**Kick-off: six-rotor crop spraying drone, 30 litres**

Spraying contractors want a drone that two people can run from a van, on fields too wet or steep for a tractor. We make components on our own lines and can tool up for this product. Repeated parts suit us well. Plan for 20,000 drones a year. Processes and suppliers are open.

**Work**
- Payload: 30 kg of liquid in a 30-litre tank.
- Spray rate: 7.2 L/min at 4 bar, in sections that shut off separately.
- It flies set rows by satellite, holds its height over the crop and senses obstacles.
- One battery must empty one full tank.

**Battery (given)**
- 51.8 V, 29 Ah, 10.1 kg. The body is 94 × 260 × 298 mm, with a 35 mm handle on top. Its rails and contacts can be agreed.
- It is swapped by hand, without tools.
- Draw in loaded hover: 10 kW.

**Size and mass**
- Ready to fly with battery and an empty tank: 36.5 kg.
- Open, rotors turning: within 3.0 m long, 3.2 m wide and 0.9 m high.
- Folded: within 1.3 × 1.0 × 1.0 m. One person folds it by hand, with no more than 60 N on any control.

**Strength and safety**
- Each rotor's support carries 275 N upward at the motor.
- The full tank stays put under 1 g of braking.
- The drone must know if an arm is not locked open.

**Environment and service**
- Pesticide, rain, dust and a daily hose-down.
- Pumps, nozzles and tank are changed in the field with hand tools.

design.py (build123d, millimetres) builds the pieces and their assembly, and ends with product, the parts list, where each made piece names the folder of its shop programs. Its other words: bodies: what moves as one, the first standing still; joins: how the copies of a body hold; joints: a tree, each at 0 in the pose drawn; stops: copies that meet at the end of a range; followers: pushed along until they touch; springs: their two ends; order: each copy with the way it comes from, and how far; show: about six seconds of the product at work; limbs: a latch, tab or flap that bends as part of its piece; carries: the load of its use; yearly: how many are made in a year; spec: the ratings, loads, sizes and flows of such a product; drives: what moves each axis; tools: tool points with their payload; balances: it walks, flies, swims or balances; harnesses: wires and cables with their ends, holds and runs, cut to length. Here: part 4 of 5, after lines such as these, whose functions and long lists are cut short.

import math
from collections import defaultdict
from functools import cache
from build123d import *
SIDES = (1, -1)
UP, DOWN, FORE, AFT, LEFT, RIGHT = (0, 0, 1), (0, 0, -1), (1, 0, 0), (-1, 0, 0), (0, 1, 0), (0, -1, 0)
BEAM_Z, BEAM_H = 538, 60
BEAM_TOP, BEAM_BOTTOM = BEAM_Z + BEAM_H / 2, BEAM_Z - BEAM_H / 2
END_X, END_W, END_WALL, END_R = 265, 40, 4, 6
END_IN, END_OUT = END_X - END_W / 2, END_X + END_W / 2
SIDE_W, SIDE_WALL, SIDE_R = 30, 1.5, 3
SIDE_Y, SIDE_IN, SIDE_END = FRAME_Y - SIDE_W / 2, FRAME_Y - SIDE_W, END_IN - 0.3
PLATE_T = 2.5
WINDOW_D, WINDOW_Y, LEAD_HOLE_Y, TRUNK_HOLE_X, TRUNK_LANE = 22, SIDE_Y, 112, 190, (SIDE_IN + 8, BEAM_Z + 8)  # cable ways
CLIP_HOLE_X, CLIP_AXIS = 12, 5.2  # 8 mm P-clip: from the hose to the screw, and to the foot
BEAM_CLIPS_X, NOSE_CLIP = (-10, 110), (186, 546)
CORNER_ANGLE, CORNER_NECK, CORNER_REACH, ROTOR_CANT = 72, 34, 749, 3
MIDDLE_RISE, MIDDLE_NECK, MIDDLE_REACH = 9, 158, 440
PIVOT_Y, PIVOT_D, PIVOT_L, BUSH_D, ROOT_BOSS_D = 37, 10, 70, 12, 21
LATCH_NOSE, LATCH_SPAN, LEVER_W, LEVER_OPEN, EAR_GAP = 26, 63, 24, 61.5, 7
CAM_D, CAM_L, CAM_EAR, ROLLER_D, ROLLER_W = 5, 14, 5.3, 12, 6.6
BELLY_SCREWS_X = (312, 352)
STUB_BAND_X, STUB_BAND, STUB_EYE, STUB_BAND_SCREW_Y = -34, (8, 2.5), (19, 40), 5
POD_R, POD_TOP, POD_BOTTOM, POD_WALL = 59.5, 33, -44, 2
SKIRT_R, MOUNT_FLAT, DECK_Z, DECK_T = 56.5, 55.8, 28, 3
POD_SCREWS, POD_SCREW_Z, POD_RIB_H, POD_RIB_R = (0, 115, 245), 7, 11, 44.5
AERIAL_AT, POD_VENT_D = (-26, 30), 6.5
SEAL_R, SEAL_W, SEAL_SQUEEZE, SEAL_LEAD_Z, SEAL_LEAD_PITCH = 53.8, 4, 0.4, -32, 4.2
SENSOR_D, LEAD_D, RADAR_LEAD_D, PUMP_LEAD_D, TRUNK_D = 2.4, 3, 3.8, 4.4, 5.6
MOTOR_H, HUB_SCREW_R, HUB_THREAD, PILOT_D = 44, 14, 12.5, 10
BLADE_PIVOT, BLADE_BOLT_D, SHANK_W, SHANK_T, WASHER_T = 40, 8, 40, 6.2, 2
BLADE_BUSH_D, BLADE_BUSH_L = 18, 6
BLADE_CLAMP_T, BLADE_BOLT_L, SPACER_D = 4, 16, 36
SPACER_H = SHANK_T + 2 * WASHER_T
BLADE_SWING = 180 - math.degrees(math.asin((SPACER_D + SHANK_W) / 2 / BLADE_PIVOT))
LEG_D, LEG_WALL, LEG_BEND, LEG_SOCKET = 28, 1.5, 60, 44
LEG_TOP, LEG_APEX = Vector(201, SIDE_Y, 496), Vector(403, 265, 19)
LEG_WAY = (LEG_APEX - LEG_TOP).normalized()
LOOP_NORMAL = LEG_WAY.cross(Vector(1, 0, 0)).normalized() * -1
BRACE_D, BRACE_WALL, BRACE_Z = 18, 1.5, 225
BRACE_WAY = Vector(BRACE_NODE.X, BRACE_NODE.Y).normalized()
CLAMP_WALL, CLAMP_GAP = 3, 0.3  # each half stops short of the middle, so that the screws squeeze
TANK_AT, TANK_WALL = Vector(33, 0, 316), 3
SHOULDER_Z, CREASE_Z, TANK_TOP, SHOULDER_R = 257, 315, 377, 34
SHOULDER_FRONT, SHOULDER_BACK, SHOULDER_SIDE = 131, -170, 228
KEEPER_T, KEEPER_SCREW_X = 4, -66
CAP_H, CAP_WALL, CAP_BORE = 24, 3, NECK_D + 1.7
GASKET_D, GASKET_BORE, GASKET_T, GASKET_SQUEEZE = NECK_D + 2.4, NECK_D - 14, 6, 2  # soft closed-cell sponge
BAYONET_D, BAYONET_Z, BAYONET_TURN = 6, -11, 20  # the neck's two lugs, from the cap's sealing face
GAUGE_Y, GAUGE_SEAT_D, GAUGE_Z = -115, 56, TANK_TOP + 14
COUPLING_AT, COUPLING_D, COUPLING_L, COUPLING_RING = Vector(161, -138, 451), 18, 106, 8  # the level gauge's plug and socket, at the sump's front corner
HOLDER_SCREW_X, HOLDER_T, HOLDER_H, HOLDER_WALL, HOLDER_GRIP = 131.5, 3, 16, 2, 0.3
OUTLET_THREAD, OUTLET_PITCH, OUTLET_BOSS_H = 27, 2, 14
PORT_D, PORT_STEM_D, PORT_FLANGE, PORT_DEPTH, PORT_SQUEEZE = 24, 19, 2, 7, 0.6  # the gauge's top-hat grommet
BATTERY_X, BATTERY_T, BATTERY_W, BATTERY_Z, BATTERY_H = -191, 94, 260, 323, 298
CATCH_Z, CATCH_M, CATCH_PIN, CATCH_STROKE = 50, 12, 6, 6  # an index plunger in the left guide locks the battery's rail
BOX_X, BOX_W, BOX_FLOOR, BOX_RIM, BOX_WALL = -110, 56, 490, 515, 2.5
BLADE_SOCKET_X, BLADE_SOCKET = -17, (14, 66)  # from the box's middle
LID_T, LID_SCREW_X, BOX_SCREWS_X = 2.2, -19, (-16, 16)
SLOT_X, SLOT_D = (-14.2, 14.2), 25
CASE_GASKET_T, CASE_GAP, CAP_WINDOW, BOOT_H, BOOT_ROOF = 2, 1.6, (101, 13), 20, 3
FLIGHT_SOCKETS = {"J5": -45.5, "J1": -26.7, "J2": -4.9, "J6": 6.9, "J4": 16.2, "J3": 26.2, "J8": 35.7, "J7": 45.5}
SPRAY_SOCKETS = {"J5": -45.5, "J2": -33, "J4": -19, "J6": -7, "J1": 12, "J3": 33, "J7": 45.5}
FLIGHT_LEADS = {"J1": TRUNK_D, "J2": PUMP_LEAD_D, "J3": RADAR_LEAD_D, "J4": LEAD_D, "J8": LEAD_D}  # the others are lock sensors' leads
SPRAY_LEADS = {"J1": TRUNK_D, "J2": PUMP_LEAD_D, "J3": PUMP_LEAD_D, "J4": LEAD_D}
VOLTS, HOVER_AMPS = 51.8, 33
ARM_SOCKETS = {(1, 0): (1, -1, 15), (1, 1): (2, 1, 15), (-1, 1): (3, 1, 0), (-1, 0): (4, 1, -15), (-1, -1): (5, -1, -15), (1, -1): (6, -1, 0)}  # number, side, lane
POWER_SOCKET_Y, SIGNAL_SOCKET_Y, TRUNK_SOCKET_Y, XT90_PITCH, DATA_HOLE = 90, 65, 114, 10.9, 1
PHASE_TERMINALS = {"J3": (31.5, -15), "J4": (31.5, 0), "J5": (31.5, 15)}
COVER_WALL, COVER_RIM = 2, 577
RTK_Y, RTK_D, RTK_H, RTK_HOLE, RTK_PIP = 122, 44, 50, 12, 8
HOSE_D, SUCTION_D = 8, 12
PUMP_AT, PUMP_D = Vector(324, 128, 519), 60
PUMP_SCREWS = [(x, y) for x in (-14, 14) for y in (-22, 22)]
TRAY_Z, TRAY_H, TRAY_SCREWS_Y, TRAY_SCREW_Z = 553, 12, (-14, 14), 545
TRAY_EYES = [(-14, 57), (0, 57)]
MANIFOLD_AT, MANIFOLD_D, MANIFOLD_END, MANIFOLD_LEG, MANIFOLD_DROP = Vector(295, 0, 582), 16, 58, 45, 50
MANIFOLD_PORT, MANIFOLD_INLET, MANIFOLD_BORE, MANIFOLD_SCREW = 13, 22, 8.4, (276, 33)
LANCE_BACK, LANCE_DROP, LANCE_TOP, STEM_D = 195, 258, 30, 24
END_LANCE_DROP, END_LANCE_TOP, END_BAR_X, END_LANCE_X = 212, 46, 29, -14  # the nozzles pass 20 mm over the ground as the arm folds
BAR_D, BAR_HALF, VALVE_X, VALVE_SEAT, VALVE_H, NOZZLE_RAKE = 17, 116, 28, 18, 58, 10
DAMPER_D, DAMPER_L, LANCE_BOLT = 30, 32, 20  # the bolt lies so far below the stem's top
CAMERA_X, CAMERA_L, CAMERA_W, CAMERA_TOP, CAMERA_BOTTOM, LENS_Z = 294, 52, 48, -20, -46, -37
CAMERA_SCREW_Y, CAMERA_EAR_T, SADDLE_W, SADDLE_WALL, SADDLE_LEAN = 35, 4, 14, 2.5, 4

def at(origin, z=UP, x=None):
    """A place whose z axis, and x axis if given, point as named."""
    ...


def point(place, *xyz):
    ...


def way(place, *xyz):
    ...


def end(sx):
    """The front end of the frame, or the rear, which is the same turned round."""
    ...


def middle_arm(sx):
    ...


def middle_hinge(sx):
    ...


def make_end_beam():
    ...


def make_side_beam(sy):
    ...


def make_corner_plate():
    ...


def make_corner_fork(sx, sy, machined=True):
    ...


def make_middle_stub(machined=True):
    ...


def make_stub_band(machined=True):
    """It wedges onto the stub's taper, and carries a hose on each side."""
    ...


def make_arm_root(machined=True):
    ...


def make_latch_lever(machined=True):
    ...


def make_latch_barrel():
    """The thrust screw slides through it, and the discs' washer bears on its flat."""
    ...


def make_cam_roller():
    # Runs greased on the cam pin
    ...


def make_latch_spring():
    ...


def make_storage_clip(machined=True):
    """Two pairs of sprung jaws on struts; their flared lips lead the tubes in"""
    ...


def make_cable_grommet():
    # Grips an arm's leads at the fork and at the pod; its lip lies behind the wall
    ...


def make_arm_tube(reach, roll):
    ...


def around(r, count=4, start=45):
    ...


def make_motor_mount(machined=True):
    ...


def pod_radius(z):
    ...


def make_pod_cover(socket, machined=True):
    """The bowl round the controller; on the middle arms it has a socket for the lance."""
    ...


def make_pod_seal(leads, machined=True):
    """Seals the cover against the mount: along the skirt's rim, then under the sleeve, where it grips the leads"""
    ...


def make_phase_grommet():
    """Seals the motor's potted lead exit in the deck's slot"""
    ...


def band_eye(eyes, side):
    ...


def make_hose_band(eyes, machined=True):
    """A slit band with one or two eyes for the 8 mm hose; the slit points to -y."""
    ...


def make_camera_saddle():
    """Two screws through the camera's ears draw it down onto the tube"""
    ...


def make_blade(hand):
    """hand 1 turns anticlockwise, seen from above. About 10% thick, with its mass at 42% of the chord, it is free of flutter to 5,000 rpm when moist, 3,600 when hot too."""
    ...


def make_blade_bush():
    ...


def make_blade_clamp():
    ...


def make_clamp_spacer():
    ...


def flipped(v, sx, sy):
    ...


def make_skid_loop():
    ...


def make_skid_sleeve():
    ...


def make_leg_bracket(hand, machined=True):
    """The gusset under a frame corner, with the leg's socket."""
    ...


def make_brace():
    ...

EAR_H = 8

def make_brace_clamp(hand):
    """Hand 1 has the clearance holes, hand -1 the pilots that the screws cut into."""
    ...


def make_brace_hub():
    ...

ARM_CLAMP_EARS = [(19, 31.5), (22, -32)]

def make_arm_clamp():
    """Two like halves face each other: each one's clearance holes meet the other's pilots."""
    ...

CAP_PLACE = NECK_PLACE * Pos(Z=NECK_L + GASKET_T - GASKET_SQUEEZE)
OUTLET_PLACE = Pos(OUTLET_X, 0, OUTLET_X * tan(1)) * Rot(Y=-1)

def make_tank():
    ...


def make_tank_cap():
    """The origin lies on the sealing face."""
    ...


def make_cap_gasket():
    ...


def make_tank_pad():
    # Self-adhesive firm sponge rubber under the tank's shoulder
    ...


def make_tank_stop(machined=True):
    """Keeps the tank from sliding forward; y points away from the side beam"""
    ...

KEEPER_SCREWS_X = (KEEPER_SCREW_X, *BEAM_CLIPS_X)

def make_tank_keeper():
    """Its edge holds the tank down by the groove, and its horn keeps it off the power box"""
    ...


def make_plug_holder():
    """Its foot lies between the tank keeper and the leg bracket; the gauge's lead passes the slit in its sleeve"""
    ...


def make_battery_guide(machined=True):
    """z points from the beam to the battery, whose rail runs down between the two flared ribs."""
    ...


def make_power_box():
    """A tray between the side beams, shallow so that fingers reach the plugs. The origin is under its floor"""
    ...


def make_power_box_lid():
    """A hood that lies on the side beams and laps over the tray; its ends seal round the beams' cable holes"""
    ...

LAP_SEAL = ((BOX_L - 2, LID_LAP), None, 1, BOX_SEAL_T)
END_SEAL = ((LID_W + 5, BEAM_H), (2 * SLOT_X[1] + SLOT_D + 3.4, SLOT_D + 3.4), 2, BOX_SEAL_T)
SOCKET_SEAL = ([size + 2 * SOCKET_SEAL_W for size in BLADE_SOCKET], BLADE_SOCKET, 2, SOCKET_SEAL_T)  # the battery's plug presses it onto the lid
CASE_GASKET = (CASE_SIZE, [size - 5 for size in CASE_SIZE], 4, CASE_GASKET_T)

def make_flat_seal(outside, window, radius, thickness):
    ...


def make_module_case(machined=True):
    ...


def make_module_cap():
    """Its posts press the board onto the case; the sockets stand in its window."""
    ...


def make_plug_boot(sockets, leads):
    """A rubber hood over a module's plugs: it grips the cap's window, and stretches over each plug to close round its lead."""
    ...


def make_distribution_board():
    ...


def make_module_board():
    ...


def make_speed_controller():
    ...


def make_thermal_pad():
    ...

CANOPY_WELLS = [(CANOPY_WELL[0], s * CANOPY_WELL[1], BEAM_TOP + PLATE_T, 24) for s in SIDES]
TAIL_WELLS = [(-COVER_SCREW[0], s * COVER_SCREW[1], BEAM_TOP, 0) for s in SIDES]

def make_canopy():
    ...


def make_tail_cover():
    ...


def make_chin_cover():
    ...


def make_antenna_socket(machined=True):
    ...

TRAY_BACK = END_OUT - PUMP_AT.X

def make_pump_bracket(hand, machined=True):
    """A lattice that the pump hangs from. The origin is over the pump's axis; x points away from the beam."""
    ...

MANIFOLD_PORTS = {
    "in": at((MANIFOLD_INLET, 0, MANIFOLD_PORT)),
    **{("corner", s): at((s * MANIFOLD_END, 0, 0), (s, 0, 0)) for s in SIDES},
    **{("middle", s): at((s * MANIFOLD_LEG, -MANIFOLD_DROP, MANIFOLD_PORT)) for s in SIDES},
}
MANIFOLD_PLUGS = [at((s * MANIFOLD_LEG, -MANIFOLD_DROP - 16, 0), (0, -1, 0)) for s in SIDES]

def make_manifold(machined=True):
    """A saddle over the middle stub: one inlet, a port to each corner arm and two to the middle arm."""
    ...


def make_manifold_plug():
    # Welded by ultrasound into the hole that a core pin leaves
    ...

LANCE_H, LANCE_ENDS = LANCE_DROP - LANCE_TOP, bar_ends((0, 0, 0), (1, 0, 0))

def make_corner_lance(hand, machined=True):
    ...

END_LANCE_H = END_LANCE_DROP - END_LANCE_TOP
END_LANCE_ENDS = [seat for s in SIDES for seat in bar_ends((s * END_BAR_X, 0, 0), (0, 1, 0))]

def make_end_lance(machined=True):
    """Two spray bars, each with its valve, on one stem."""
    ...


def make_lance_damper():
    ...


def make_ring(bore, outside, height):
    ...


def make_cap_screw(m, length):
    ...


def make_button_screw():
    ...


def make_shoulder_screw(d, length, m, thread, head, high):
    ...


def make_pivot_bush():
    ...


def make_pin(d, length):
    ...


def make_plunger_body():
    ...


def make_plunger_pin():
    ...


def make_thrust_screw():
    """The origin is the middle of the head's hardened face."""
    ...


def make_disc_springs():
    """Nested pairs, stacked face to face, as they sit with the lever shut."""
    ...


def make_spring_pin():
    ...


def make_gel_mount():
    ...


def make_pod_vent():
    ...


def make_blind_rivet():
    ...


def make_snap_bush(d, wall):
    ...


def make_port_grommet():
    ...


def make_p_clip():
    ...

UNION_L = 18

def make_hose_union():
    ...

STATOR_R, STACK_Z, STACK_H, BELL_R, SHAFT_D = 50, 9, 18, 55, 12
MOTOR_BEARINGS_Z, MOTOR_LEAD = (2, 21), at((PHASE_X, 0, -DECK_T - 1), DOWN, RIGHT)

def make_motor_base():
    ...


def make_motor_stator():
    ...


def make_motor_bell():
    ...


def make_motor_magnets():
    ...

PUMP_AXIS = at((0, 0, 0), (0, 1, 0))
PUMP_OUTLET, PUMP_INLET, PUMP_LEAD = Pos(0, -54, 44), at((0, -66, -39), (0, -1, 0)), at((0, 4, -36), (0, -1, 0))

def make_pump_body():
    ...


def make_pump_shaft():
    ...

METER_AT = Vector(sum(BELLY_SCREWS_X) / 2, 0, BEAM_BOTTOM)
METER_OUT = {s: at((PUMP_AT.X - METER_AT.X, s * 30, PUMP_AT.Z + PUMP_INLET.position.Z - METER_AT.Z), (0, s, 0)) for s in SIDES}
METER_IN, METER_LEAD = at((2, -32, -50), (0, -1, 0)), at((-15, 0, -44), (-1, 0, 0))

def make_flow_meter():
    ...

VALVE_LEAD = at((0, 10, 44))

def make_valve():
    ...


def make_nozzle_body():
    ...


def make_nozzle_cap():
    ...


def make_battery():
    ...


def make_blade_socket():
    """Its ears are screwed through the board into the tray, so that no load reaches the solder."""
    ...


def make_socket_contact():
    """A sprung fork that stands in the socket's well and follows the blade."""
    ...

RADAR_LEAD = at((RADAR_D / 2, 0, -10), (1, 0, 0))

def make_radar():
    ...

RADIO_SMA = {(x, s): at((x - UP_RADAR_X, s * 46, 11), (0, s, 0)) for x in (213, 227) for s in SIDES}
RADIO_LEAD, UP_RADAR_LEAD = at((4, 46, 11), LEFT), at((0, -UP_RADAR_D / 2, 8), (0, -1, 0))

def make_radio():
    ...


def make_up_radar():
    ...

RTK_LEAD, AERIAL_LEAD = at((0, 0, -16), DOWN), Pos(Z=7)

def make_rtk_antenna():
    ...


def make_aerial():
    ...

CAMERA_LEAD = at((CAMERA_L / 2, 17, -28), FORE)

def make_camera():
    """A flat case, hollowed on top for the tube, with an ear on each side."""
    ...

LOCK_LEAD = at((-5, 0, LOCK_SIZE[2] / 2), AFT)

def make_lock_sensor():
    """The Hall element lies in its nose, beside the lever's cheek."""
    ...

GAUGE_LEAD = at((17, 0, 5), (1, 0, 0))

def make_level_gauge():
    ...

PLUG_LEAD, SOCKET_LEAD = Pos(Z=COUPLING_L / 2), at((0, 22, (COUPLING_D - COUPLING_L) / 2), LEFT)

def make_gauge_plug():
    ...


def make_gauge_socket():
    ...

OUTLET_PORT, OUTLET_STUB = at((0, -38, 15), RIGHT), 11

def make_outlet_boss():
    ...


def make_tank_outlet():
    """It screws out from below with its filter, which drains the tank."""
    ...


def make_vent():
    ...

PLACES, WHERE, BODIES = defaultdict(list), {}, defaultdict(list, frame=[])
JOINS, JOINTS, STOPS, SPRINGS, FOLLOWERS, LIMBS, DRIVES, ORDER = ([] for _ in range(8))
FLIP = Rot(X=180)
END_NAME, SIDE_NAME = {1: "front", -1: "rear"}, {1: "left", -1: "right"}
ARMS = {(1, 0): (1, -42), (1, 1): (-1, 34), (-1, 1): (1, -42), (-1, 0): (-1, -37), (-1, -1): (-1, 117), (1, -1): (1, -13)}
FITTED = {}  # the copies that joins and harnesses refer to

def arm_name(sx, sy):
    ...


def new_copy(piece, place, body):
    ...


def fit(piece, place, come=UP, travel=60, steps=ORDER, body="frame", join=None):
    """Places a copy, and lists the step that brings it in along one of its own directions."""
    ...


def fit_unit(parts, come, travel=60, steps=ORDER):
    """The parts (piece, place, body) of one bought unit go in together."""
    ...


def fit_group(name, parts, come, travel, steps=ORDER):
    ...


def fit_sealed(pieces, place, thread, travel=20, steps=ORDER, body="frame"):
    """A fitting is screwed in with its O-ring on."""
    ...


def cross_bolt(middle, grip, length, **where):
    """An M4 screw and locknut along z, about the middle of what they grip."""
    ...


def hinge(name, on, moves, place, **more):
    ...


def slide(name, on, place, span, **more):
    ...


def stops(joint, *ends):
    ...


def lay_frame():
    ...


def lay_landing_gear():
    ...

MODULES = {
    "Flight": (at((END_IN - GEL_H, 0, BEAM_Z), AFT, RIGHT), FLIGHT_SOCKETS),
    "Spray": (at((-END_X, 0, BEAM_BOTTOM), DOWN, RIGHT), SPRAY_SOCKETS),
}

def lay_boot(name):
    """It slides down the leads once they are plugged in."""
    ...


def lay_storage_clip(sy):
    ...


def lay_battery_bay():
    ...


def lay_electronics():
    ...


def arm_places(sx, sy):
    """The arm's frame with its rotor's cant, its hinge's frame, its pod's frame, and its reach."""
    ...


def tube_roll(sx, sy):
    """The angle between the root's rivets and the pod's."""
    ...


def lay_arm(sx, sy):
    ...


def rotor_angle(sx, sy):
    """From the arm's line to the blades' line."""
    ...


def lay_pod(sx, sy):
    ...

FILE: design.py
def lay_pod_cover(sx, sy):
    name, pod = arm_name(sx, sy), arm_places(sx, sy)[2]
    body = f"{name} arm"
    cover = fit("Pod cover" if sy else "Pod cover with socket", pod, steps=(steps := []), body=body)
    for s in SIDES:
        foot = pod * Pos(AERIAL_AT[0], s * AERIAL_AT[1], POD_BOTTOM)
        if sx > 0 and s == -sy:
            FITTED["aerial", sy] = fit("Aerial", foot, DOWN, 20, steps, body)
            fit("Thin nut M6", foot * Pos(Z=POD_WALL), travel=90, steps=steps, body=body)
        else:
            fit("Pod vent", foot * FLIP, UP, 20, steps, body, (cover, "snap"))
    fit_group(cover, steps, way(pod, *DOWN), 80)
    for a in POD_SCREWS:
        fit("Button screw M3x8", pod * Rot(Z=a) * at((pod_radius(POD_SCREW_Z + 2), 0, POD_SCREW_Z), FORE), travel=20, body=body)

def lay_propeller(sx, sy):
    name, hand = arm_name(sx, sy), ARMS[sx, sy][0]
    rotor = f"{name} rotor"
    seat = arm_places(sx, sy)[2] * Pos(Z=DECK_Z + MOTOR_H) * Rot(Z=rotor_angle(sx, sy))
    deck, top = seat * Pos(Z=BLADE_CLAMP_T), SPACER_H + BLADE_CLAMP_T
    pivots, on = [deck * Rot(Z=a) * Pos(X=BLADE_PIVOT) for a in (0, 180)], {"steps": [], "body": rotor}
    fit("Blade clamp", seat, **on)
    spacer = fit("Clamp spacer", deck, **on)
    for k, pivot in enumerate(pivots, 1):
        joint = f"{name} blade {k}"
        washer = fit("Blade washer", pivot, **on)
        blade = fit("Blade CCW" if hand > 0 else "Blade CW", pivot * Pos(Z=SPACER_H / 2), steps=(steps := []), body=joint)
        fit("Blade bush", pivot * Pos(Z=(SPACER_H - BLADE_BUSH_L) / 2), UP, 20, steps, joint, (blade, "press"))
        fit_group(blade, steps, way(pivot, *UP), 60, on["steps"])
        fit("Blade washer", pivot * Pos(Z=SPACER_H - WASHER_T), **on)
        hinge(joint, rotor, joint, pivot, range=[-BLADE_SWING, BLADE_SWING], holds_by=[washer, blade])
        stops(joint, (-BLADE_SWING, blade, spacer), (BLADE_SWING, blade, spacer))
    fit("Blade clamp", deck * Pos(Z=SPACER_H), **on)
    for pivot in pivots:  # the shoulder ends inside the lower clamp, so that the locknut sets the washers' friction
        under = pivot * FLIP * Pos(Z=BLADE_CLAMP_T)
        fit("Blade bolt", pivot * Pos(Z=top - BLADE_BOLT_L), **on)
        fit("Washer M6", under, travel=20, **on)
        fit("Locknut M6", under * Pos(Z=1.6), travel=20, **on)
    fit_group(f"{name} propeller", on["steps"], way(seat, *UP), 60)
    for x, y in around(HUB_SCREW_R):
        fit("Screw M5x30", deck * Pos(x, y, top), body=rotor)


def lay_stem(piece, place, top, body, tube=None):
    """A stem in its rubber damper, hung from a clamp on the tube or plugged into the pod. top is the stem's upper end."""
    stem = fit(piece, place, steps=(steps := []), body=body)
    fit("Lance damper", top, steps=steps, body=body)
    halves = [top * Pos(Z=LANCE_TOP) * Rot(Z=a) * Rot(X=90) for a in (0, 180)]
    if tube:
        fit("Arm clamp", halves[0], body=body, join=(tube, "clamp"))
        fit_group(stem, steps, way(top, *LEFT), 40)
        fit("Arm clamp", halves[1], body=body, join=(tube, "clamp"))
        for half in halves:
            for x, y in ARM_CLAMP_EARS:
                fit("Tapping screw 3.5x16", half * Pos(x, y, EAR_H), travel=30, body=body)
    else:
        fit_group(stem, steps, way(top, *DOWN), 40)
    cross_bolt(top * at((0, 0, -LANCE_BOLT), LEFT), DAMPER_D + (2 * CLAMP_WALL + 2 if tube else 5.45), 45, body=body)
    return stem


def lay_camera(place, body, tube):
    fit("Camera saddle", place, body=body, join=(tube, "clamp"))
    camera = fit("Camera", place, DOWN, 30, body=body, join=(tube, "clamp"))
    for s in SIDES:
        fit("Tapping screw 3.5x16", place * at((0, s * CAMERA_SCREW_Y, CAMERA_TOP - CAMERA_EAR_T), DOWN), travel=30, body=body)
    return camera


def lay_lance(sx, sy):
    arm, _, pod, reach = arm_places(sx, sy)
    body, tube = f"{arm_name(sx, sy)} arm", FITTED["tube", sx, sy]
    if sy:
        bar = arm * Pos(reach - LANCE_BACK, 0, -LANCE_DROP)
        FITTED["lance", sx, sy] = lay_stem("Corner lance A" if sx == sy else "Corner lance B", bar, bar * Pos(Z=LANCE_H), body, tube)
    else:
        bar = pod * Pos(END_LANCE_X, 0, -END_LANCE_DROP)
        FITTED["lance", sx, sy] = lay_stem("End lance", bar, bar * Pos(Z=END_LANCE_H), body)
        FITTED["camera", sx] = lay_camera(arm * Pos(X=CAMERA_X), body, tube)
    FITTED["valves", sx, sy] = [fit_sealed(["Solenoid valve"], bar * Pos(x, 0, VALVE_SEAT), 12, body=body) for x in ([-VALVE_X] if sy else [-END_BAR_X, END_BAR_X])]
    for seat in LANCE_ENDS if sy else END_LANCE_ENDS:
        fit_sealed(["Nozzle body", "Nozzle cap"], bar * Rot(X=sx * sy * NOZZLE_RAKE) * seat, 14, body=body)


def lay_plumbing():
    for sx in SIDES:
        place = end(sx) * at(MANIFOLD_AT, FORE, LEFT)
        manifold = fit("Manifold", place, steps=(steps := []))
        for key, port in MANIFOLD_PORTS.items():
            FITTED["union", sx, key] = fit_sealed(["Hose union"], place * port, 10, steps=steps)
        for plug in MANIFOLD_PLUGS:
            fit("Manifold plug", place * plug, travel=20, steps=steps, join=(manifold, "weld"))
        fit_group(f"{END_NAME[sx]} manifold", steps, UP, 100)
        for s in SIDES:
            fit("Screw M4x8", Pos(sx * MANIFOLD_SCREW[0], s * MANIFOLD_SCREW[1], BEAM_TOP + 3.85))
    meter = end(-1) * Pos(METER_AT)
    FITTED["meter"] = fit("Flow meter", meter, DOWN)
    for x in BELLY_SCREWS_X:
        fit("Screw M4x8", at((-x, 0, BEAM_BOTTOM - COVER_WALL), DOWN), travel=70)
    for sy in SIDES:
        tray, pump = Pos(-PUMP_AT.X, sy * PUMP_AT.Y, TRAY_Z) * end(-1), Pos(flipped(PUMP_AT, -1, sy)) * end(sy)
        FITTED["tray", sy] = fit(f"Pump bracket {SIDE_NAME[sy]}", tray, FORE)
        for y in TRAY_SCREWS_Y:
            fit("Screw M4x8", tray * at((TRAY_BACK + 3.35, y, TRAY_SCREW_Z - TRAY_Z), FORE))
        joint = f"{SIDE_NAME[sy]} pump"
        motor, shaft = new_copy("Pump body", pump, "frame"), new_copy("Pump shaft", pump, joint)
        ORDER.append({"put": [motor, shaft], "path": [(0, sy * 9, 0), (0, 0, -90)]})  # it slides onto its inlet hose, which is on the meter already
        FITTED["pump", sy] = motor
        for x, y in PUMP_SCREWS:
            fit("Screw M4x20", tray * Pos(x, y, TRAY_H))
        hinge(joint, "frame", joint, pump * PUMP_AXIS)
        DRIVES.append({"joint": joint, "by": [motor, shaft], "rated": 0.15, "peak": 0.3, "speed": 3000 * 6, "brake": False})
        clip = at((END_OUT, sy * NOSE_CLIP[0], NOSE_CLIP[1]), FORE, (0, -sy, 0))
        FITTED["nose clip", sy] = fit("Hose clip", clip, travel=20)
        fit("Screw M4x8", clip * Pos(CLIP_HOLE_X, 0, 2.4))
    for x in BEAM_CLIPS_X:
        clip = at((x, CLIP_HOLE_X - SIDE_Y, BEAM_BOTTOM - KEEPER_T), DOWN, RIGHT)
        FITTED["beam clip", x] = fit("Hose clip", clip, travel=20)
        FITTED["plumbed"] = fit("Screw M4x12", clip * Pos(CLIP_HOLE_X, 0, 2.4), travel=20)


def lay_box_lid():
    lid = fit("Power box lid", Pos(BOX_X, 0, BEAM_TOP), travel=80)
    for sy in SIDES:
        fit("Screw M4x8", Pos(BOX_X + LID_SCREW_X, sy * SIDE_Y, BEAM_TOP + LID_T))
    fit("Socket seal", Pos(BOX_X + BLADE_SOCKET_X, 0, BEAM_TOP + LID_T), travel=20, join=(lid, "glue"))


def lay_covers():
    fit("Chin cover", Location(), DOWN, 110)
    for x in BELLY_SCREWS_X:
        fit("Screw M4x8", at((x, 0, BEAM_BOTTOM - COVER_WALL), DOWN))
    for piece, wells, screw in (("Canopy", CANOPY_WELLS, "Screw M4x10"), ("Tail cover", TAIL_WELLS, "Screw M4x8")):
        fit(piece, Location(), travel=110)
        for x, y, floor, length in wells:
            for dx in sorted({-length / 2, length / 2}):
                fit(screw, Pos(x + dx, y, floor + COVER_WALL), travel=80)


def lay_tank():
    pads = [fit("Tank pad", Pos(TANK_AT.X, sy * SIDE_Y, BEAM_TOP), join=(FITTED["side", sy], "glue")) for sy in SIDES]
    place = Pos(TANK_AT)
    tank = fit("Tank", place, steps=(steps := []))
    JOINS.extend([tank, pad, "rests"] for pad in pads)
    top = place * Pos(0, GAUGE_Y, GAUGE_Z)
    grommet = fit("Port grommet", top, travel=20, steps=steps, join=(tank, "press"))
    FITTED["gauge"] = fit("Level gauge", top * Pos(Z=PORT_FLANGE) * Rot(Z=-15), travel=390, steps=steps, join=(grommet, "press"))
    fit("Outlet boss", place * OUTLET_PLACE, DOWN, 20, steps, join=(tank, "weld"))
    FITTED["outlet"] = fit_sealed(["Tank outlet"], place * OUTLET_PLACE * Pos(Z=-OUTLET_BOSS_H) * FLIP, OUTLET_THREAD, 100, steps)
    cap = fit("Tank cap", lid := place * CAP_PLACE, steps=(lid_steps := []))
    fit("Cap gasket", lid * Pos(Z=-GASKET_T), DOWN, steps=lid_steps, join=(cap, "press"))
    fit("Cap vent", lid * Pos(Z=CAP_WALL), steps=lid_steps, join=(cap, "snap"))
    turn = {"at": tuple(lid.position), "axis": tuple(way(lid, *UP)), "angle": BAYONET_TURN}
    steps += [{"group": "cap", "steps": lid_steps}, {"put": ["@cap"], "from": turn["axis"], "travel": 60, "turn": turn}]
    JOINS.append([cap, tank, "snap"])  # a bayonet with a detent
    fit_group("tank", steps, UP, 360)
    for sy in SIDES:
        keeper = new_copy("Tank keeper", at((0, 0, BEAM_BOTTOM - KEEPER_T / 2), (0, 0, sy), FORE), "frame")
        ORDER.append({"put": [keeper], "path": [(0, sy * 12, 0), (0, 0, -60)]})
        for x in KEEPER_SCREWS_X if sy > 0 else [KEEPER_SCREW_X]:  # on the right, the hose clips' screws hold it too
            fit("Screw M4x10", at((x, sy * SIDE_Y, BEAM_BOTTOM - KEEPER_T), DOWN), travel=20)
    holder = fit("Plug holder", Pos(Z=BEAM_BOTTOM), DOWN, 30)
    fit("Screw M4x8", at((HOLDER_SCREW_X, -SIDE_Y, BEAM_BOTTOM - HOLDER_T), DOWN), travel=20)
    coupling = {"Gauge plug": 0, "Gauge lock ring": -COUPLING_RING / 2, "Gauge socket": 0}
    FITTED["gauge plug"], _, FITTED["gauge socket"] = fit_unit([(piece, Pos(COUPLING_AT) * Pos(Z=z), "frame") for piece, z in coupling.items()], DOWN, 30)
    JOINS.append([FITTED["gauge plug"], holder, "press"])


lay_frame()
for key in ARMS:
    lay_arm(*key)
lay_landing_gear()
lay_battery_bay()
for side in SIDES:
    lay_storage_clip(side)
lay_electronics()
for key in ARMS:
    lay_pod(*key)
lay_box_lid()
lay_tank()
lay_plumbing()
for key in MODULES:
    lay_boot(key)
for key in ARMS:
    lay_pod_cover(*key)
    lay_lance(*key)
lay_covers()
for key in ARMS:
    lay_propeller(*key)
BATTERY = fit("Battery", Pos(BATTERY_X, 0, BATTERY_Z), travel=400, body="battery")
ORDER[-1]["aside"] = {FITTED["catch"]: (0, CATCH_STROKE, 0)}
slide("battery", "frame", Pos(BATTERY_X, 0, BEAM_Z), [0, 400], comes_out=True, holds_by=[FITTED["catch"], BATTERY], after={"battery catch": CATCH_STROKE})
stops("battery", (0, BATTERY, FITTED["guide"]))

# ---------------------------------------------------------------- wires and hoses
# 51.8 V, 200 A: battery, blade socket, distribution board; 33 A (60 A peak) to each speed controller by its arm harness.
#   Each controller drives its motor by the phase leads, and has two 12 V, 1 A converters: its own, and a fused one for valves and camera.
# 51.8 V, 4 A fuse: spray trunk, spray board, a 2 A fuse and a speed signal for each pump.
# 12 V, 1 A from each of three fused converters on the distribution board: radio and spray board; radar; flight controller and upward radar.
#   Diodes let the flight controller run on the first or the third.
# 5 V, current-limited, from the flight and spray boards: arm locks, level gauge, flow meter.
# One CAN bus at 500 kbit/s joins boards and battery, a second one radars and radio; a serial line repeats the motors' commands.
# Motors stop by radio or on a command timeout; the battery's button cuts all power.
# The speed controllers limit the rotors to 3,000 rpm, which keeps hot, moist blades free of flutter.
HARNESSES = []
FREE_LENGTHS = {  # from each end or hold to the next; "corner" stands for left and right
    "flight trunk": [532, 19],
    "spray trunk": [515, 17.2],
    "radio": [185, 20],
    "upward radar": [125, 20],
    "radar": [112, 160.5, 140, 130.5, 305, 20],
    "antenna": [680],
    "pump": [145, 17.2],
    "flow meter": [70, 20],
    "level gauge": [74.5, 100, 125],
    "gauge extension": [215, 20],
    "front lock": [85, 320, 20],
    "rear lock": [85, 230, 20],
    "front left lock": [150, 160, 20],
    "front right lock": [140, 160, 20],
    "rear left lock": [115, 135, 20],
    "rear right lock": [120, 135, 20],
    "front arm": [53, 623, 598, 57, 110, 57, 95],
    "rear arm": [53, 394, 598, 57, 110, 57, 95],
    "front corner arm": [53, 460, 780, 57, 110, 57, 95, 95, 232],
    "rear corner arm": [53, 227, 785, 57, 110, 57, 95],
    **{f"{end} phases": [115, 115, 115] for end in ("front", "rear", "front corner", "rear corner")},
    **{f"{end} {name}": cut for end in END_NAME.values() for name, cut in (("valve 1", [44, 120, 56]), ("valve 2", [44, 140, 56]), ("corner valve 1", [85, 110, 85, 57]), ("camera", [48, 49]))},
    "suction hose": [430, 220],
    "inlet hose": [32],
    "rear feed hose": [160],
    "front feed hose": [165, 368, 120.3, 190, 255],
    "front corner hose": [140, 310, 120.3, 150.3, 215],
    "rear corner hose": [135, 340, 120.3, 150.3, 215],
    **{f"{end} {name} hose": [84, 226, 101.2, last] for end in END_NAME.values() for name, last in (("inner", 262), ("outer", 313))},
}
CAN_CORES = [("CANH", "yellow"), ("CANL", "green")]
SENSOR_BUS_CORES = [("CAN2H", "yellow"), ("CAN2L", "green")]
VIDEO_CORES = [("FRONT_P", "white"), ("FRONT_N", "brown"), ("REAR_P", "blue"), ("REAR_N", "grey")]


def lead(copy, place=Location(), by="lead", **more):
    """An end on a bought unit, leaving along the z axis of a place on it."""
    place = WHERE[copy] * place
    return {"on": copy, "by": by, "at": tuple(place.position), "out": tuple(way(place, *UP)), "row": tuple(way(place, *FORE)), **more}


def plug(board, ref, **more):
    return {"board": FITTED[board], "ref": ref, **more}


def lug(arm, ref, *out):
    return plug(("esc", *arm), ref, by="ring M4", out=tuple(way(arm_places(*arm)[2], *out)))


def gripped(copy, place, **more):
    return {"by": copy, "at": tuple(place.position), "along": tuple(way(place, *UP)), **more}


def booted(module, ref):
    """The hole in a module's boot, and the plug under it."""
    boot = FITTED["boot", module]
    return gripped(boot, WHERE[boot] * Pos(MODULES[module][1][ref], 0, BOOT_H - BOOT_ROOF / 2), after=boot), plug(f"{module} board", ref, keyed="numbered sleeve", fitted_in_place=True)


def tied(copy, spot, along, **more):
    return {"tie": copy, "at": tuple(spot), "along": tuple(along), **more}


def taped(copy, spot, along):
    return {"by": "tape", "on": copy, "at": tuple(spot), "along": tuple(along)}


def through(place, *spots):
    return [point(place, *spot) for spot in spots]


def mirrored(sx, sy, *spots):
    return [flipped(spot, sx, sy) for spot in spots]


def supply_cores(rail, amps):
    return [(rail, "red", amps), ("GND", "black", amps)]


def cable(kind, d, cores=(), ends=("a", "b")):
    """Cores (net, colour, amps) join like pins, from pin 1 on; None leaves a pin empty."""
    listed = [[core[0], str(pin), str(pin), *core[1:]] for pin, core in enumerate(cores, 1) if core]
    return {"kind": kind, "d": d, "from": ends[0], "to": ends[1], **({"cores": listed} if listed else {})}


def harness(name, after, ends, holds, runs, cables=(), wires=()):
    lengths = iter(FREE_LENGTHS.get(name) or FREE_LENGTHS[name.replace("left", "corner").replace("right", "corner").removeprefix("corner ")])
    measured = lambda run: [part for stop in run[:-1] for part in ((stop, next(lengths)) if isinstance(stop, str) else (tuple(stop),))] + [run[-1]]
    laid = [{**run, "via": measured(run["via"])} if isinstance(run, dict) else measured(run) for run in runs]
    HARNESSES.append({"name": name, "after": after, "ends": ends, "holds": holds, "runs": laid, "cables": list(cables), "wires": list(wires)})


def single(name, after, route, line):
    """One cable or hose; between its ends, its route lists points and holds."""
    start, *route, stop = route
    holds = {f"hold {k}": spot for k, spot in enumerate(route) if isinstance(spot, dict)}
    run = ["a", *(f"hold {k}" if isinstance(spot, dict) else spot for k, spot in enumerate(route)), "b"]
    harness(name, after, {"a": start, "b": stop}, holds, [run], [line])


def into_side_beam(sx, sy, z, aside=0):
    """From the power box through a cable hole, turning toward one end; aside is toward the outer wall."""
    x = BOX_X + sx * (SLOT_X[1] - aside / 2)
    return [(x - sx * 4, sy * (SIDE_IN - 12), z), (x + sx * 3, sy * (SIDE_IN + 6 + aside / 2), z), (x + sx * 32, sy * (SIDE_Y + 1 + aside), z)]


def wire_arm(sx, sy):
    key, name, (number, side, lane), (arm, _, pod, reach) = (sx, sy), arm_name(sx, sy), ARM_SOCKETS[sx, sy], arm_places(sx, sy)
    esc, aside = ("esc", sx, sy), 6 if sy else -6  # two arms' leads share a beam
    z = BEAM_Z + aside * 0.75
    ends = {"power": plug("pdb", f"J1{number}"), "bus": plug("pdb", f"J2{number}", keyed="numbered sleeve"), "plus": lug(key, "J1", -1, -0.5, 0), "minus": lug(key, "J2", -1, 0.5, 0), "signal": plug(esc, "J6")}
    holds = {grommet: gripped(copy := FITTED[f"{grommet} grommet", sx, sy], WHERE[copy] * Pos(Z=-1.5)) for grommet in ("fold", "pod")}
    holds["split"] = {"at": (BOX_X + lane, side * (POWER_SOCKET_Y + 38), 556), "along": (0, side, 0)}
    floor = [(x, SIDE_Y + aside, BEAM_BOTTOM + 21) for x in (-10, 50, 110) if sx > 0]
    corner = floor + [(END_IN - 30, SIDE_Y + aside, z), (END_IN, WINDOW_Y + aside / 2, z)] + ([(262, 195, z - 2)] if sy else [(260, 160, z), (256, 35, BEAM_Z), (266, 6, BEAM_Z)])
    runs = [
        ["power", "split"],
        {"via": ["split", *into_side_beam(sx, side, z, aside), *mirrored(sx, side, *corner), "fold"], "cover": "twisted" if key == (1, 0) else "braid"},  # twisted where it passes the compass
        {"via": ["fold", *through(arm, *((reach * k / 6, 0, 14 * (-1) ** k) for k in range(1, 5))), "pod"], "cover": "braid"},
        ["pod", "plus"],
        ["bus", (BOX_X + lane, side * SIGNAL_SOCKET_Y, 540), (BOX_X + lane, side * (POWER_SOCKET_Y + 4), 560), "split"],
        ["pod", "minus"],
        ["pod", *through(pod, (-30, 8, -10), (-12, 32, -14)), "signal"],
    ]
    video = [None, None] if sy else [(f"{END_NAME[sx].upper()}_{pole}>VIDEO_{pole}", colour) for pole, colour in (("P", "white"), ("N", "brown"))]
    cables = [cable(f"{4 if sy else 6}x0.08 twisted-pair cable", 3.3 if sy else 3.8, [*CAN_CORES, *video, ("GND", "black"), (f"BACKUP{number}>BACKUP", "violet")], ("bus", "signal"))]
    if sx > 0 and sy:
        ends |= {"aerial": lead(FITTED["aerial", sy], AERIAL_LEAD, "solder"), "radio": lead(FITTED["radio"], RADIO_SMA[227, sy], "SMA")}
        runs += [["pod", *through(pod, (-36, -sy * 10, -8), (-27, -sy * 27, -16)), "aerial"], ["fold", *mirrored(1, sy, (272, 170, 545), (266, 128, 544), (END_IN, LEAD_HOLE_Y, 542), (228, 98, 562)), "radio"]]
        cables += [cable("RG178 coax", 1.8, ends=("aerial", "radio"))]
    wires = [["VBAT", "power.2", "plus.1", "AWG10 red silicone", HOVER_AMPS], ["GND", "power.1", "minus.1", "AWG10 black silicone", HOVER_AMPS]]
    harness(f"{name} arm", FITTED["controller", sx, sy], ends, holds, runs, cables, wires)

    ends, runs, wires = {"motor": lead(FITTED["stator", sx, sy], MOTOR_LEAD, pitch=7)}, [], []
    for pin, (phase, colour, (ref, (_, y))) in enumerate(zip("UVW", ("blue", "yellow", "orange"), PHASE_TERMINALS.items()), 1):
        ends[phase] = lug(key, ref, *AFT)
        runs.append(["motor", *through(pod, (44, -y / 2, 0), (26, -y * 0.8, -22), (6, -y, -6)), phase])
        wires.append([phase, f"motor.{pin}", f"{phase}.1", f"AWG12 {colour} silicone", 36])
    harness(f"{name} phases", FITTED["controller", sx, sy], ends, {}, runs, wires=wires)


def wire_lance(sx, sy):
    name, pod, esc, lance, seal = arm_name(sx, sy), arm_places(sx, sy)[2], ("esc", sx, sy), FITTED["lance", sx, sy], FITTED["seal", sx, sy]

    def into_pod(y, to, socket):
        grip = gripped(seal, pod * at((-SEAL_R - 1, y, SEAL_LEAD_Z), FORE))
        return [grip, point(pod, -38 if to else -42, to, -22), plug(esc, socket, keyed="numbered sleeve", fitted_in_place=True)]

    for k, valve in enumerate(FITTED["valves", sx, sy], 1):
        s, socket, screwed_in = SIDES[k - 1], "J7" if sy or k == 2 else "J8", f"@{valve}"
        if sy:
            route = [tied(lance, point(pod, -LANCE_BACK, 13.3, -100), way(pod, *UP), after=screwed_in), point(pod, 32 - LANCE_BACK, 14, -58), taped(FITTED["tube", sx, sy], point(pod, -132, 0, -26.6), way(pod, *FORE)), *into_pod(0, 6, socket)]
        else:
            route = [tied(lance, point(pod, END_LANCE_X - s * 9, 11, -90), way(pod, *UP), after=screwed_in), *through(pod, (-44, 20 - s * 6, -68), (-72, 6 - s * 6, -58), (-79, -s * SEAL_LEAD_PITCH, -44)), *into_pod(-s * SEAL_LEAD_PITCH, -s * 10, socket)]
        cores = [("+12V_AUX", "red", 0.25), ("VALVE1" if socket == "J7" else "VALVE2", "black", 0.25)]
        single(f"{name} valve {k}", seal, [lead(valve, VALVE_LEAD, "M5 3", after=screwed_in), *route], cable("2x0.14 cable", LEAD_D, cores))
    if not sy:
        camera, cores = FITTED["camera", sx], [*supply_cores("+12V_AUX", 0.35), ("VIDEO_P", "white"), ("VIDEO_N", "brown")]
        single(f"{name} camera", seal, [lead(camera, CAMERA_LEAD, "M5 4", after=camera), *into_pod(0, 0, "J9")], cable("4x0.08 twisted-pair cable", LEAD_D, cores))


def wire_lock(sx, sy):
    if not sy:
        route = [taped(FITTED["fork", sx, 0], point(end(sx), 385, 0, 587.6), way(middle_arm(sx), *FORE)), *through(end(sx), (350, -8, 582), (322, -29, 566), (313, -34, 545), (310, -34, 512))]
        route += through(end(sx), *([(296, -20, 500), (230, -8, 500), (186, -7, 530)] if sx > 0 else [(304, -24, 480), (294, -12, 456)]))
    elif sx > 0:
        route = [*mirrored(1, sy, (302, 185, 530), (290, 154, 506)), taped(FITTED["beam", 1], (END_X, sy * 136, BEAM_BOTTOM - 1.3), (1, sy, 0)), *mirrored(1, sy, (222, 90, 508), (184, 52, 536))]
    else:
        route = [*mirrored(-1, sy, (294, 186, 520)), taped(FITTED["beam", -1], (-END_OUT - 1.3, sy * 140, 516), LEFT), *mirrored(-1, sy, (288, 90, 500), (283, 62, 458))]
    net = "LOCK_" + SIDE_NAME.get(sy, "middle").upper()
    route = [lead(FITTED["lock", sx, sy], LOCK_LEAD), *route, *booted("Flight" if sx > 0 else "Spray", f"J{6 - sy}")]
    single(f"{arm_name(sx, sy)} lock", FITTED["rtk", -1], route, cable("3x0.08 cable", SENSOR_D, [*supply_cores("+5V_OUT" if sx > 0 else "+5V", 0.01), (net, "white")]))


def wire_body():
    boarded, plumbed, tank = FITTED["rtk", -1], FITTED["plumbed"], "Tank-1"
    lane = [(x, *TRUNK_LANE) for x in range(-50, 151, 50)]  # above the arm's leads
    route = [(BOX_X + 4, 128, 540), (BOX_X + 13, SIDE_IN - 14, 544), (BOX_X + 22, SIDE_IN + 3, 543), *lane, (TRUNK_HOLE_X - 4, SIDE_IN, 541), (176, 104, 544), (164, 52, 550)]
    cores = [*supply_cores("+12V", 0.7), *CAN_CORES, *VIDEO_CORES, ("+12V_FLIGHT", "orange", 0.55), ("BACKUP", "violet"), ("+12V_RADAR", "pink", 1), ("GND", "black", 1.2)]
    single("flight trunk", boarded, [plug("pdb", "J2"), *route, *booted("Flight", "J1")], cable("12x0.14 twisted-pair cable", TRUNK_D, cores))
    route = [(BOX_X - 4, -135, 529), *into_side_beam(-1, -1, BEAM_Z - 6, -4), *mirrored(-1, -1, (END_IN, WINDOW_Y - 2, 532), (264, 150, 536), (END_X, LEAD_HOLE_Y, BEAM_BOTTOM), (262, 86, 452), (270, 38, 432))]
    cores = [*supply_cores("SPRAY>+12V", 0.1), *CAN_CORES, ("PUMPS", "orange", 2.3), ("GND", "blue", 2.3)]
    single("spray trunk", boarded, [plug("pdb", "J3"), *route, *booted("Spray", "J1")], cable("6x0.34 twisted-pair cable", TRUNK_D, cores))
    route = [lead(FITTED["radio"], RADIO_LEAD), (232, 74, 579), (200, 72, 568), (168, 44, 563), (166, 14, 556), *booted("Flight", "J2")]
    single("radio", boarded, route, cable("8x0.08 twisted-pair cable", PUMP_LEAD_D, supply_cores("RADIO", 0.7) + SENSOR_BUS_CORES + VIDEO_CORES))
    route = [lead(FITTED["up radar"], UP_RADAR_LEAD), (222, -38, 597), (200, -36, 588), (194, -34, 570), (176, -24, 560), *booted("Flight", "J4")]
    single("upward radar", boarded, route, cable("4x0.08 twisted-pair cable", LEAD_D, supply_cores("UP_RADAR", 0.35) + SENSOR_BUS_CORES))
    on_brace = [tied(FITTED["brace", 1, 1], BRACE_WAY * r + Vector(0, 0, BRACE_Z - BRACE_D / 2 - 2), BRACE_WAY) for r in (130, 290)]
    on_leg = [tied(FITTED["loop", 1], LEG_TOP + LEG_WAY * down - LOOP_NORMAL * (LEG_D / 2 + 2), LEG_WAY) for down in (210, 80)]
    route = [lead(FITTED["radar"], RADAR_LEAD), *on_brace, (288, 186, 236), *on_leg, (205, 130, 485), (176, 10, 510), (172, -22, 538), *booted("Flight", "J3")]
    single("radar", boarded, route, cable("4x0.14 twisted-pair cable", RADAR_LEAD_D, supply_cores("RADAR", 1) + SENSOR_BUS_CORES))
    for sy, socket in ((1, "J2"), (-1, "J3")):
        side = SIDE_NAME[sy]
        route = mirrored(1, sy, (-END_X, RTK_Y, 562), (-262, 150, 546), (-END_IN, WINDOW_Y - 8, 540), (-200, SIDE_Y + 6, 556), (140, SIDE_Y, 556), (TRUNK_HOLE_X, SIDE_IN, 545), (208, 110, 572))
        single(f"{side} antenna", boarded, [lead(FITTED["rtk", sy], RTK_LEAD), *route, lead(FITTED["radio"], RADIO_SMA[213, sy], "SMA", keyed="numbered sleeve")], cable("RG178 coax", 1.8))
        cores = [*supply_cores(f"PUMP_{side.upper()}", 1.2), (f"SPEED_{side.upper()}", "white"), (f"TACHO_{side.upper()}", "yellow")]
        single(f"{side} pump", plumbed, [lead(FITTED["pump", sy], PUMP_LEAD), *mirrored(-1, sy, (310, 106, 470), (288, 56, 442)), *booted("Spray", socket)], cable("4x0.25 cable", PUMP_LEAD_D, cores))
    cores = [*supply_cores("+5V", 0.1), ("FLOW_LEFT", "white"), ("FLOW_RIGHT", "yellow")]
    single("flow meter", plumbed, [lead(FITTED["meter"], METER_LEAD), (-300, 4, 458), (-288, 14, 448), *booted("Spray", "J4")], cable("4x0.08 cable", LEAD_D, cores))
    top, front, (x, y, _) = TANK_AT.Z + TANK_TOP, TANK_AT.X + SHOULDER_FRONT, COUPLING_AT
    route = [(72, -126, top + 13), (94, -133, top + 2), taped(tank, (116, y, top - 0.5), FORE), (156, y, top - 10), taped(tank, (front + 0.9, y, 628), DOWN), (front + 1, y, BEAM_TOP), (x + 1, y, 525)]
    level, gauge_plug, gauge_socket = cable("3x0.14 cable", LEAD_D, [*supply_cores("+5V_OUT", 0.02), ("LEVEL", "white")]), FITTED["gauge plug"], FITTED["gauge socket"]
    single("level gauge", gauge_plug, [lead(FITTED["gauge"], GAUGE_LEAD), *route, lead(gauge_plug, PLUG_LEAD, "M12 3", drawn=gauge_plug)], level)
    route = [(x, -88, 416), (x, -70, 470), (x + 1, -58, 530), (172, -42, 551)]
    single("gauge extension", gauge_socket, [lead(gauge_socket, SOCKET_LEAD, "M12 3", drawn=gauge_socket), *route, *booted("Flight", "J8")], level)


def hose(name, after, start, route, stop, d=HOSE_D):
    single(f"{name} hose", after, [lead(*start, "fitting"), *route, lead(*stop, "fitting")], cable(f"white PU hose {d}x{d * 3 // 4}", d))


# On a middle arm each hose bows outward by the fold, lies along the tube's side and arches over beside the pod, down to its valve
HOSE_BOW = [(10, 60, -9), (60, 80, 2), (110, 54, 7)]
HOSE_ARCHES = {
    "inner": [(305, 35, 12), (350, 39, 5), (382, 42, -22), (395, 32, -60), (397, 8, -100)],
    "outer": [(310, 38, 12), (365, 52, 8), (410, 60, -18), (442, 46, -58), (454, 12, -98)],
}


def lay_hoses():
    union = lambda sx, key: (FITTED["union", sx, key], Pos(Z=UNION_L))
    clipped = lambda *key: gripped(FITTED[key], WHERE[FITTED[key]] * at((0, 0, CLIP_AXIS), LEFT))
    eye = lambda sy, k: gripped(FITTED["tray", sy], WHERE[FITTED["tray", sy]] * Pos(TRAY_EYES[k][0], -sy * TRAY_EYES[k][1], TRAY_H / 2))
    meter, plumbed = FITTED["meter"], FITTED["plumbed"]
    on_leg = taped(FITTED["loop", 1], flipped(LEG_TOP + LEG_WAY * 120 - LOOP_NORMAL * (LEG_D / 2 + 6.1), -1, 1), (-0.9, -0.07, 0.42))
    hose("suction", "@tank", (FITTED["outlet"], OUTLET_PORT), [(60, 105, 288), (-110, 165, 320), on_leg, (-322, 120, 445)], (meter, METER_IN), SUCTION_D)
    for sy in SIDES:
        hose(f"{SIDE_NAME[sy]} inlet", FITTED["pump", sy], (meter, METER_OUT[-sy]), [], (FITTED["pump", sy], PUMP_INLET), SUCTION_D)
    hose("rear feed", plumbed, (FITTED["pump", 1], PUMP_OUTLET), [(-330, 58, 598), (-354, 14, 590)], union(-1, "in"))
    route = [(-324, -130, 606), eye(-1, 1), (-295, -170, 494), (-205, -155, 488), (BOX_X, -168, 482), *(clipped("beam clip", x) for x in BEAM_CLIPS_X), (195, -150, 494), taped(FITTED["beam", 1], (END_X, -92, BEAM_BOTTOM - 4.1), (1, 0.3, 0)), (320, -80, 506), (350, -70, 545), (358, -30, 592), (352, 10, 591)]
    hose("front feed", plumbed, (FITTED["pump", -1], PUMP_OUTLET), route, union(1, "in"))
    for sx, sy in ARMS:
        arm, valves = arm_places(sx, sy)[0], FITTED["valves", sx, sy]
        for side, valve, (name, arch) in zip([1] if sy else [-sx, sx], valves, HOSE_ARCHES.items()):
            bands = [gripped(band, WHERE[band] * Pos(*band_eye(len(valves), side))) for band in FITTED["bands", sx, sy]]
            if sy:
                route = [*mirrored(sx, sy, (296, 150, 586)), clipped("nose clip", sy) if sx > 0 else eye(sy, 0), *mirrored(sx, sy, (296, 222, 478), (302, 295, 476)), *bands, point(arm, 515, -sx * sy * 14, -66)]
                hose(arm_name(sx, sy), f"@{valve}", union(sx, ("corner", sx * sy)), route, (valve, Pos(Z=VALVE_H)))
            else:
                route = [gripped(FITTED["stub band", sx], middle_hinge(sx) * at((STUB_BAND_X - STUB_BAND[0] / 2, STUB_EYE[0], side * STUB_EYE[1]), FORE))]
                route += [*through(arm, *mirrored(1, side, *HOSE_BOW)), *bands, *through(arm, *mirrored(1, side, *arch))]
                hose(f"{arm_name(sx, sy)} {name}", f"@{valves[-1]}", union(sx, ("middle", side)), route, (valve, Pos(Z=VALVE_H)))


wire_body()
for key in ARMS:
    wire_lock(*key)
    wire_arm(*key)
    wire_lance(*key)
lay_hoses()


# ---------------------------------------------------------------- assembly
def copies(name, piece):
    return [place * piece for place in PLACES[name]]


if __name__ == "__main__":
    assembly = Compound(children=[
        *copies("End beam", make_end_beam()),  # End beam
        *copies("Side beam left", make_side_beam(1)),  # Side beam left
        *copies("Side beam right", make_side_beam(-1)),  # Side beam right
        *copies("Corner plate", make_corner_plate()),  # Corner plate
        *copies("Fork front left", make_corner_fork(1, 1)),  # Fork front left
        *copies("Fork front right", make_corner_fork(1, -1)),  # Fork front right
        *copies("Fork rear left", make_corner_fork(-1, 1)),  # Fork rear left
        *copies("Fork rear right", make_corner_fork(-1, -1)),  # Fork rear right
        *copies("Middle stub", make_middle_stub()),  # Middle stub
        *copies("Arm root", make_arm_root()),  # Arm root
        *copies("Latch lever", make_latch_lever()),  # Latch lever
        *copies("Latch barrel", make_latch_barrel()),  # Latch barrel
        *copies("Cam roller", make_cam_roller()),  # Cam roller
        *copies("Latch spring", make_latch_spring()),  # Latch spring
        *copies("Storage clip", make_storage_clip()),  # Storage clip
        *copies("Cable grommet", make_cable_grommet()),  # Cable grommet
        *copies("Arm tube front left", make_arm_tube(CORNER_REACH, tube_roll(1, 1))),  # Arm tube front left
        *copies("Arm tube front right", make_arm_tube(CORNER_REACH, tube_roll(1, -1))),  # Arm tube front right
        *copies("Arm tube rear left", make_arm_tube(CORNER_REACH, tube_roll(-1, 1))),  # Arm tube rear left
        *copies("Arm tube rear right", make_arm_tube(CORNER_REACH, tube_roll(-1, -1))),  # Arm tube rear right
        *copies("Arm tube middle", make_arm_tube(MIDDLE_REACH, tube_roll(1, 0))),  # Arm tube middle
        *copies("Motor mount", make_motor_mount()),  # Motor mount
        *copies("Pod cover", make_pod_cover(False)),  # Pod cover
        *copies("Pod cover with socket", make_pod_cover(True)),  # Pod cover with socket
        *copies("Corner pod seal", make_pod_seal(1)),  # Corner pod seal
        *copies("Middle pod seal", make_pod_seal(3)),  # Middle pod seal
        *copies("Phase grommet", make_phase_grommet()),  # Phase grommet
        *copies("Hose band", make_hose_band(1)),  # Hose band

        *copies("Twin hose band", make_hose_band(2)),  # Twin hose band
        *copies("Stub band", make_stub_band()),  # Stub band
        *copies("Camera saddle", make_camera_saddle()),  # Camera saddle
        *copies("Blade CCW", make_blade(1)),  # Blade CCW
        *copies("Blade CW", make_blade(-1)),  # Blade CW
        *copies("Blade bush", make_blade_bush()),  # Blade bush
        *copies("Blade clamp", make_blade_clamp()),  # Blade clamp
        *copies("Clamp spacer", make_clamp_spacer()),  # Clamp spacer
        *copies("Skid loop", make_skid_loop()),  # Skid loop
        *copies("Skid sleeve", make_skid_sleeve()),  # Skid sleeve
        *copies("Leg bracket A", make_leg_bracket(1)),  # Leg bracket A
        *copies("Leg bracket B", make_leg_bracket(-1)),  # Leg bracket B
        *copies("Brace", make_brace()),  # Brace
        *copies("Brace clamp A", make_brace_clamp(1)),  # Brace clamp A
        *copies("Brace clamp B", make_brace_clamp(-1)),  # Brace clamp B
        *copies("Brace hub", make_brace_hub()),  # Brace hub
        *copies("Arm clamp", make_arm_clamp()),  # Arm clamp
        *copies("Tank", make_tank()),  # Tank
        *copies("Tank cap", make_tank_cap()),  # Tank cap
        *copies("Cap gasket", make_cap_gasket()),  # Cap gasket
        *copies("Tank pad", make_tank_pad()),  # Tank pad
        *copies("Tank stop", make_tank_stop()),  # Tank stop
        *copies("Tank keeper", make_tank_keeper()),  # Tank keeper
        *copies("Plug holder", make_plug_holder()),  # Plug holder
        *copies("Battery guide", make_battery_guide()),  # Battery guide
        *copies("Power box", make_power_box()),  # Power box
        *copies("Power box lid", make_power_box_lid()),  # Power box lid
        *copies("Box lap seal", make_flat_seal(*LAP_SEAL)),  # Box lap seal
        *copies("Box end seal", make_flat_seal(*END_SEAL)),  # Box end seal
        *copies("Socket seal", make_flat_seal(*SOCKET_SEAL)),  # Socket seal
        *copies("Module case", make_module_case()),  # Module case
        *copies("Module cap", make_module_cap()),  # Module cap
        *copies("Case gasket", make_flat_seal(*CASE_GASKET)),  # Case gasket
        *copies("Flight plug boot", make_plug_boot(FLIGHT_SOCKETS, FLIGHT_LEADS)),  # Flight plug boot
        *copies("Spray plug boot", make_plug_boot(SPRAY_SOCKETS, SPRAY_LEADS)),  # Spray plug boot
        *copies("Distribution board", make_distribution_board()),  # Distribution board
        *copies("Flight board", make_module_board()),  # Flight board
        *copies("Spray board", make_module_board()),  # Spray board
        *copies("Speed controller", make_speed_controller()),  # Speed controller
        *copies("Thermal pad", make_thermal_pad()),  # Thermal pad
        *copies("Canopy", make_canopy()),  # Canopy
        *copies("Tail cover", make_tail_cover()),  # Tail cover
        *copies("Chin cover", make_chin_cover()),  # Chin cover
        *copies("Antenna socket", make_antenna_socket()),  # Antenna socket
        *copies("Pump bracket left", make_pump_bracket(-1)),  # Pump bracket left
        *copies("Pump bracket right", make_pump_bracket(1)),  # Pump bracket right
        *copies("Manifold", make_manifold()),  # Manifold
        *copies("Manifold plug", make_manifold_plug()),  # Manifold plug
        *copies("Corner lance A", make_corner_lance(1)),  # Corner lance A
        *copies("Corner lance B", make_corner_lance(-1)),  # Corner lance B
        *copies("End lance", make_end_lance()),  # End lance
        *copies("Lance damper", make_lance_damper()),  # Lance damper
        *copies("Motor base", make_motor_base()),  # Motor base
        *copies("Motor stator", make_motor_stator()),  # Motor stator
        *copies("Motor bearing", make_ring(SHAFT_D, 28, 8)),  # Motor bearing
        *copies("Motor magnets", make_motor_magnets()),  # Motor magnets
        *copies("Motor bell", make_motor_bell()),  # Motor bell
        *copies("Pump body", make_pump_body()),  # Pump body
        *copies("Pump shaft", make_pump_shaft()),  # Pump shaft
        *copies("Flow meter", make_flow_meter()),  # Flow meter
        *copies("Solenoid valve", make_valve()),  # Solenoid valve
        *copies("Nozzle body", make_nozzle_body()),  # Nozzle body
        *copies("Nozzle cap", make_nozzle_cap()),  # Nozzle cap
        *copies("Hose union", make_hose_union()),  # Hose union
        *copies("Tank outlet", make_tank_outlet()),  # Tank outlet
        *copies("Outlet boss", make_outlet_boss()),  # Outlet boss
        *copies("Level gauge", make_level_gauge()),  # Level gauge
        *copies("Gauge plug", make_gauge_plug()),  # Gauge plug
        *copies("Gauge lock ring", make_ring(12, COUPLING_D + 1, COUPLING_RING)),  # Gauge lock ring
        *copies("Gauge socket", make_gauge_socket()),  # Gauge socket
        *copies("Cap vent", make_vent()),  # Cap vent
        *copies("Pod vent", make_pod_vent()),  # Pod vent
        *copies("Battery", make_battery()),  # Battery
        *copies("Battery socket", make_blade_socket()),  # Battery socket
        *copies("Socket contact", make_socket_contact()),  # Socket contact
        *copies("Radar", make_radar()),  # Radar
        *copies("Upward radar", make_up_radar()),  # Upward radar
        *copies("Radio module", make_radio()),  # Radio module
        *copies("Satellite antenna", make_rtk_antenna()),  # Satellite antenna
        *copies("Aerial", make_aerial()),  # Aerial
        *copies("Camera", make_camera()),  # Camera
        *copies("Lock sensor", make_lock_sensor()),  # Lock sensor
        *copies("Lock magnet", make_ring(0, 5, 3)),  # Lock magnet
        *copies("Gel mount", make_gel_mount()),  # Gel mount
        *copies("Port grommet", make_port_grommet()),  # Port grommet
        *copies("Index plunger body", make_plunger_body()),  # Index plunger body
        *copies("Index plunger pin", make_plunger_pin()),  # Index plunger pin
        *copies("Cam pin", make_pin(CAM_D, CAM_L)),  # Cam pin
        *copies("Spring pin", make_spring_pin()),  # Spring pin
        *copies("Snap bush 25", make_snap_bush(SLOT_D, SIDE_WALL)),  # Snap bush 25
        *copies("Snap bush 22", make_snap_bush(WINDOW_D, END_WALL)),  # Snap bush 22
        *copies("Snap bush 12", make_snap_bush(RTK_HOLE, PLATE_T + END_WALL)),  # Snap bush 12
        *copies("Hose clip", make_p_clip()),  # Hose clip
        *copies("Pivot bolt", make_shoulder_screw(PIVOT_D, PIVOT_L, 8, 13, 16, 7)),  # Pivot bolt
        *copies("Blade bolt", make_shoulder_screw(BLADE_BOLT_D, BLADE_BOLT_L, 6, 11, 13, 5.5)),  # Blade bolt
        *copies("Pivot bush", make_pivot_bush()),  # Pivot bush
        *copies("Blade washer", make_ring(BLADE_BOLT_D + 0.2, 30, WASHER_T)),  # Blade washer
        *copies("Blind rivet", make_blind_rivet()),  # Blind rivet
        *copies("Latch pin", make_pin(5, LEVER_W)),  # Latch pin
        *copies("Thrust screw", make_thrust_screw()),  # Thrust screw
        *copies("Disc springs", make_disc_springs()),  # Disc springs
        *copies("Screw M3x8", make_cap_screw(3, 8)),  # Screw M3x8
        *copies("Screw M3x16", make_cap_screw(3, 16)),  # Screw M3x16
        *copies("Screw M4x8", make_cap_screw(4, 8)),  # Screw M4x8
        *copies("Screw M4x10", make_cap_screw(4, 10)),  # Screw M4x10
        *copies("Screw M4x12", make_cap_screw(4, 12)),  # Screw M4x12
        *copies("Screw M4x14", make_cap_screw(4, 14)),  # Screw M4x14
        *copies("Screw M4x20", make_cap_screw(4, 20)),  # Screw M4x20
        *copies("Screw M4x35", make_cap_screw(4, 35)),  # Screw M4x35
        *copies("Screw M4x45", make_cap_screw(4, 45)),  # Screw M4x45
        *copies("Screw M5x10", make_cap_screw(5, 10)),  # Screw M5x10
        *copies("Screw M5x30", make_cap_screw(5, 30)),  # Screw M5x30
        *copies("Screw M6x12", make_cap_screw(6, 12)),  # Screw M6x12
        *copies("Button screw M3x8", make_button_screw()),  # Button screw M3x8
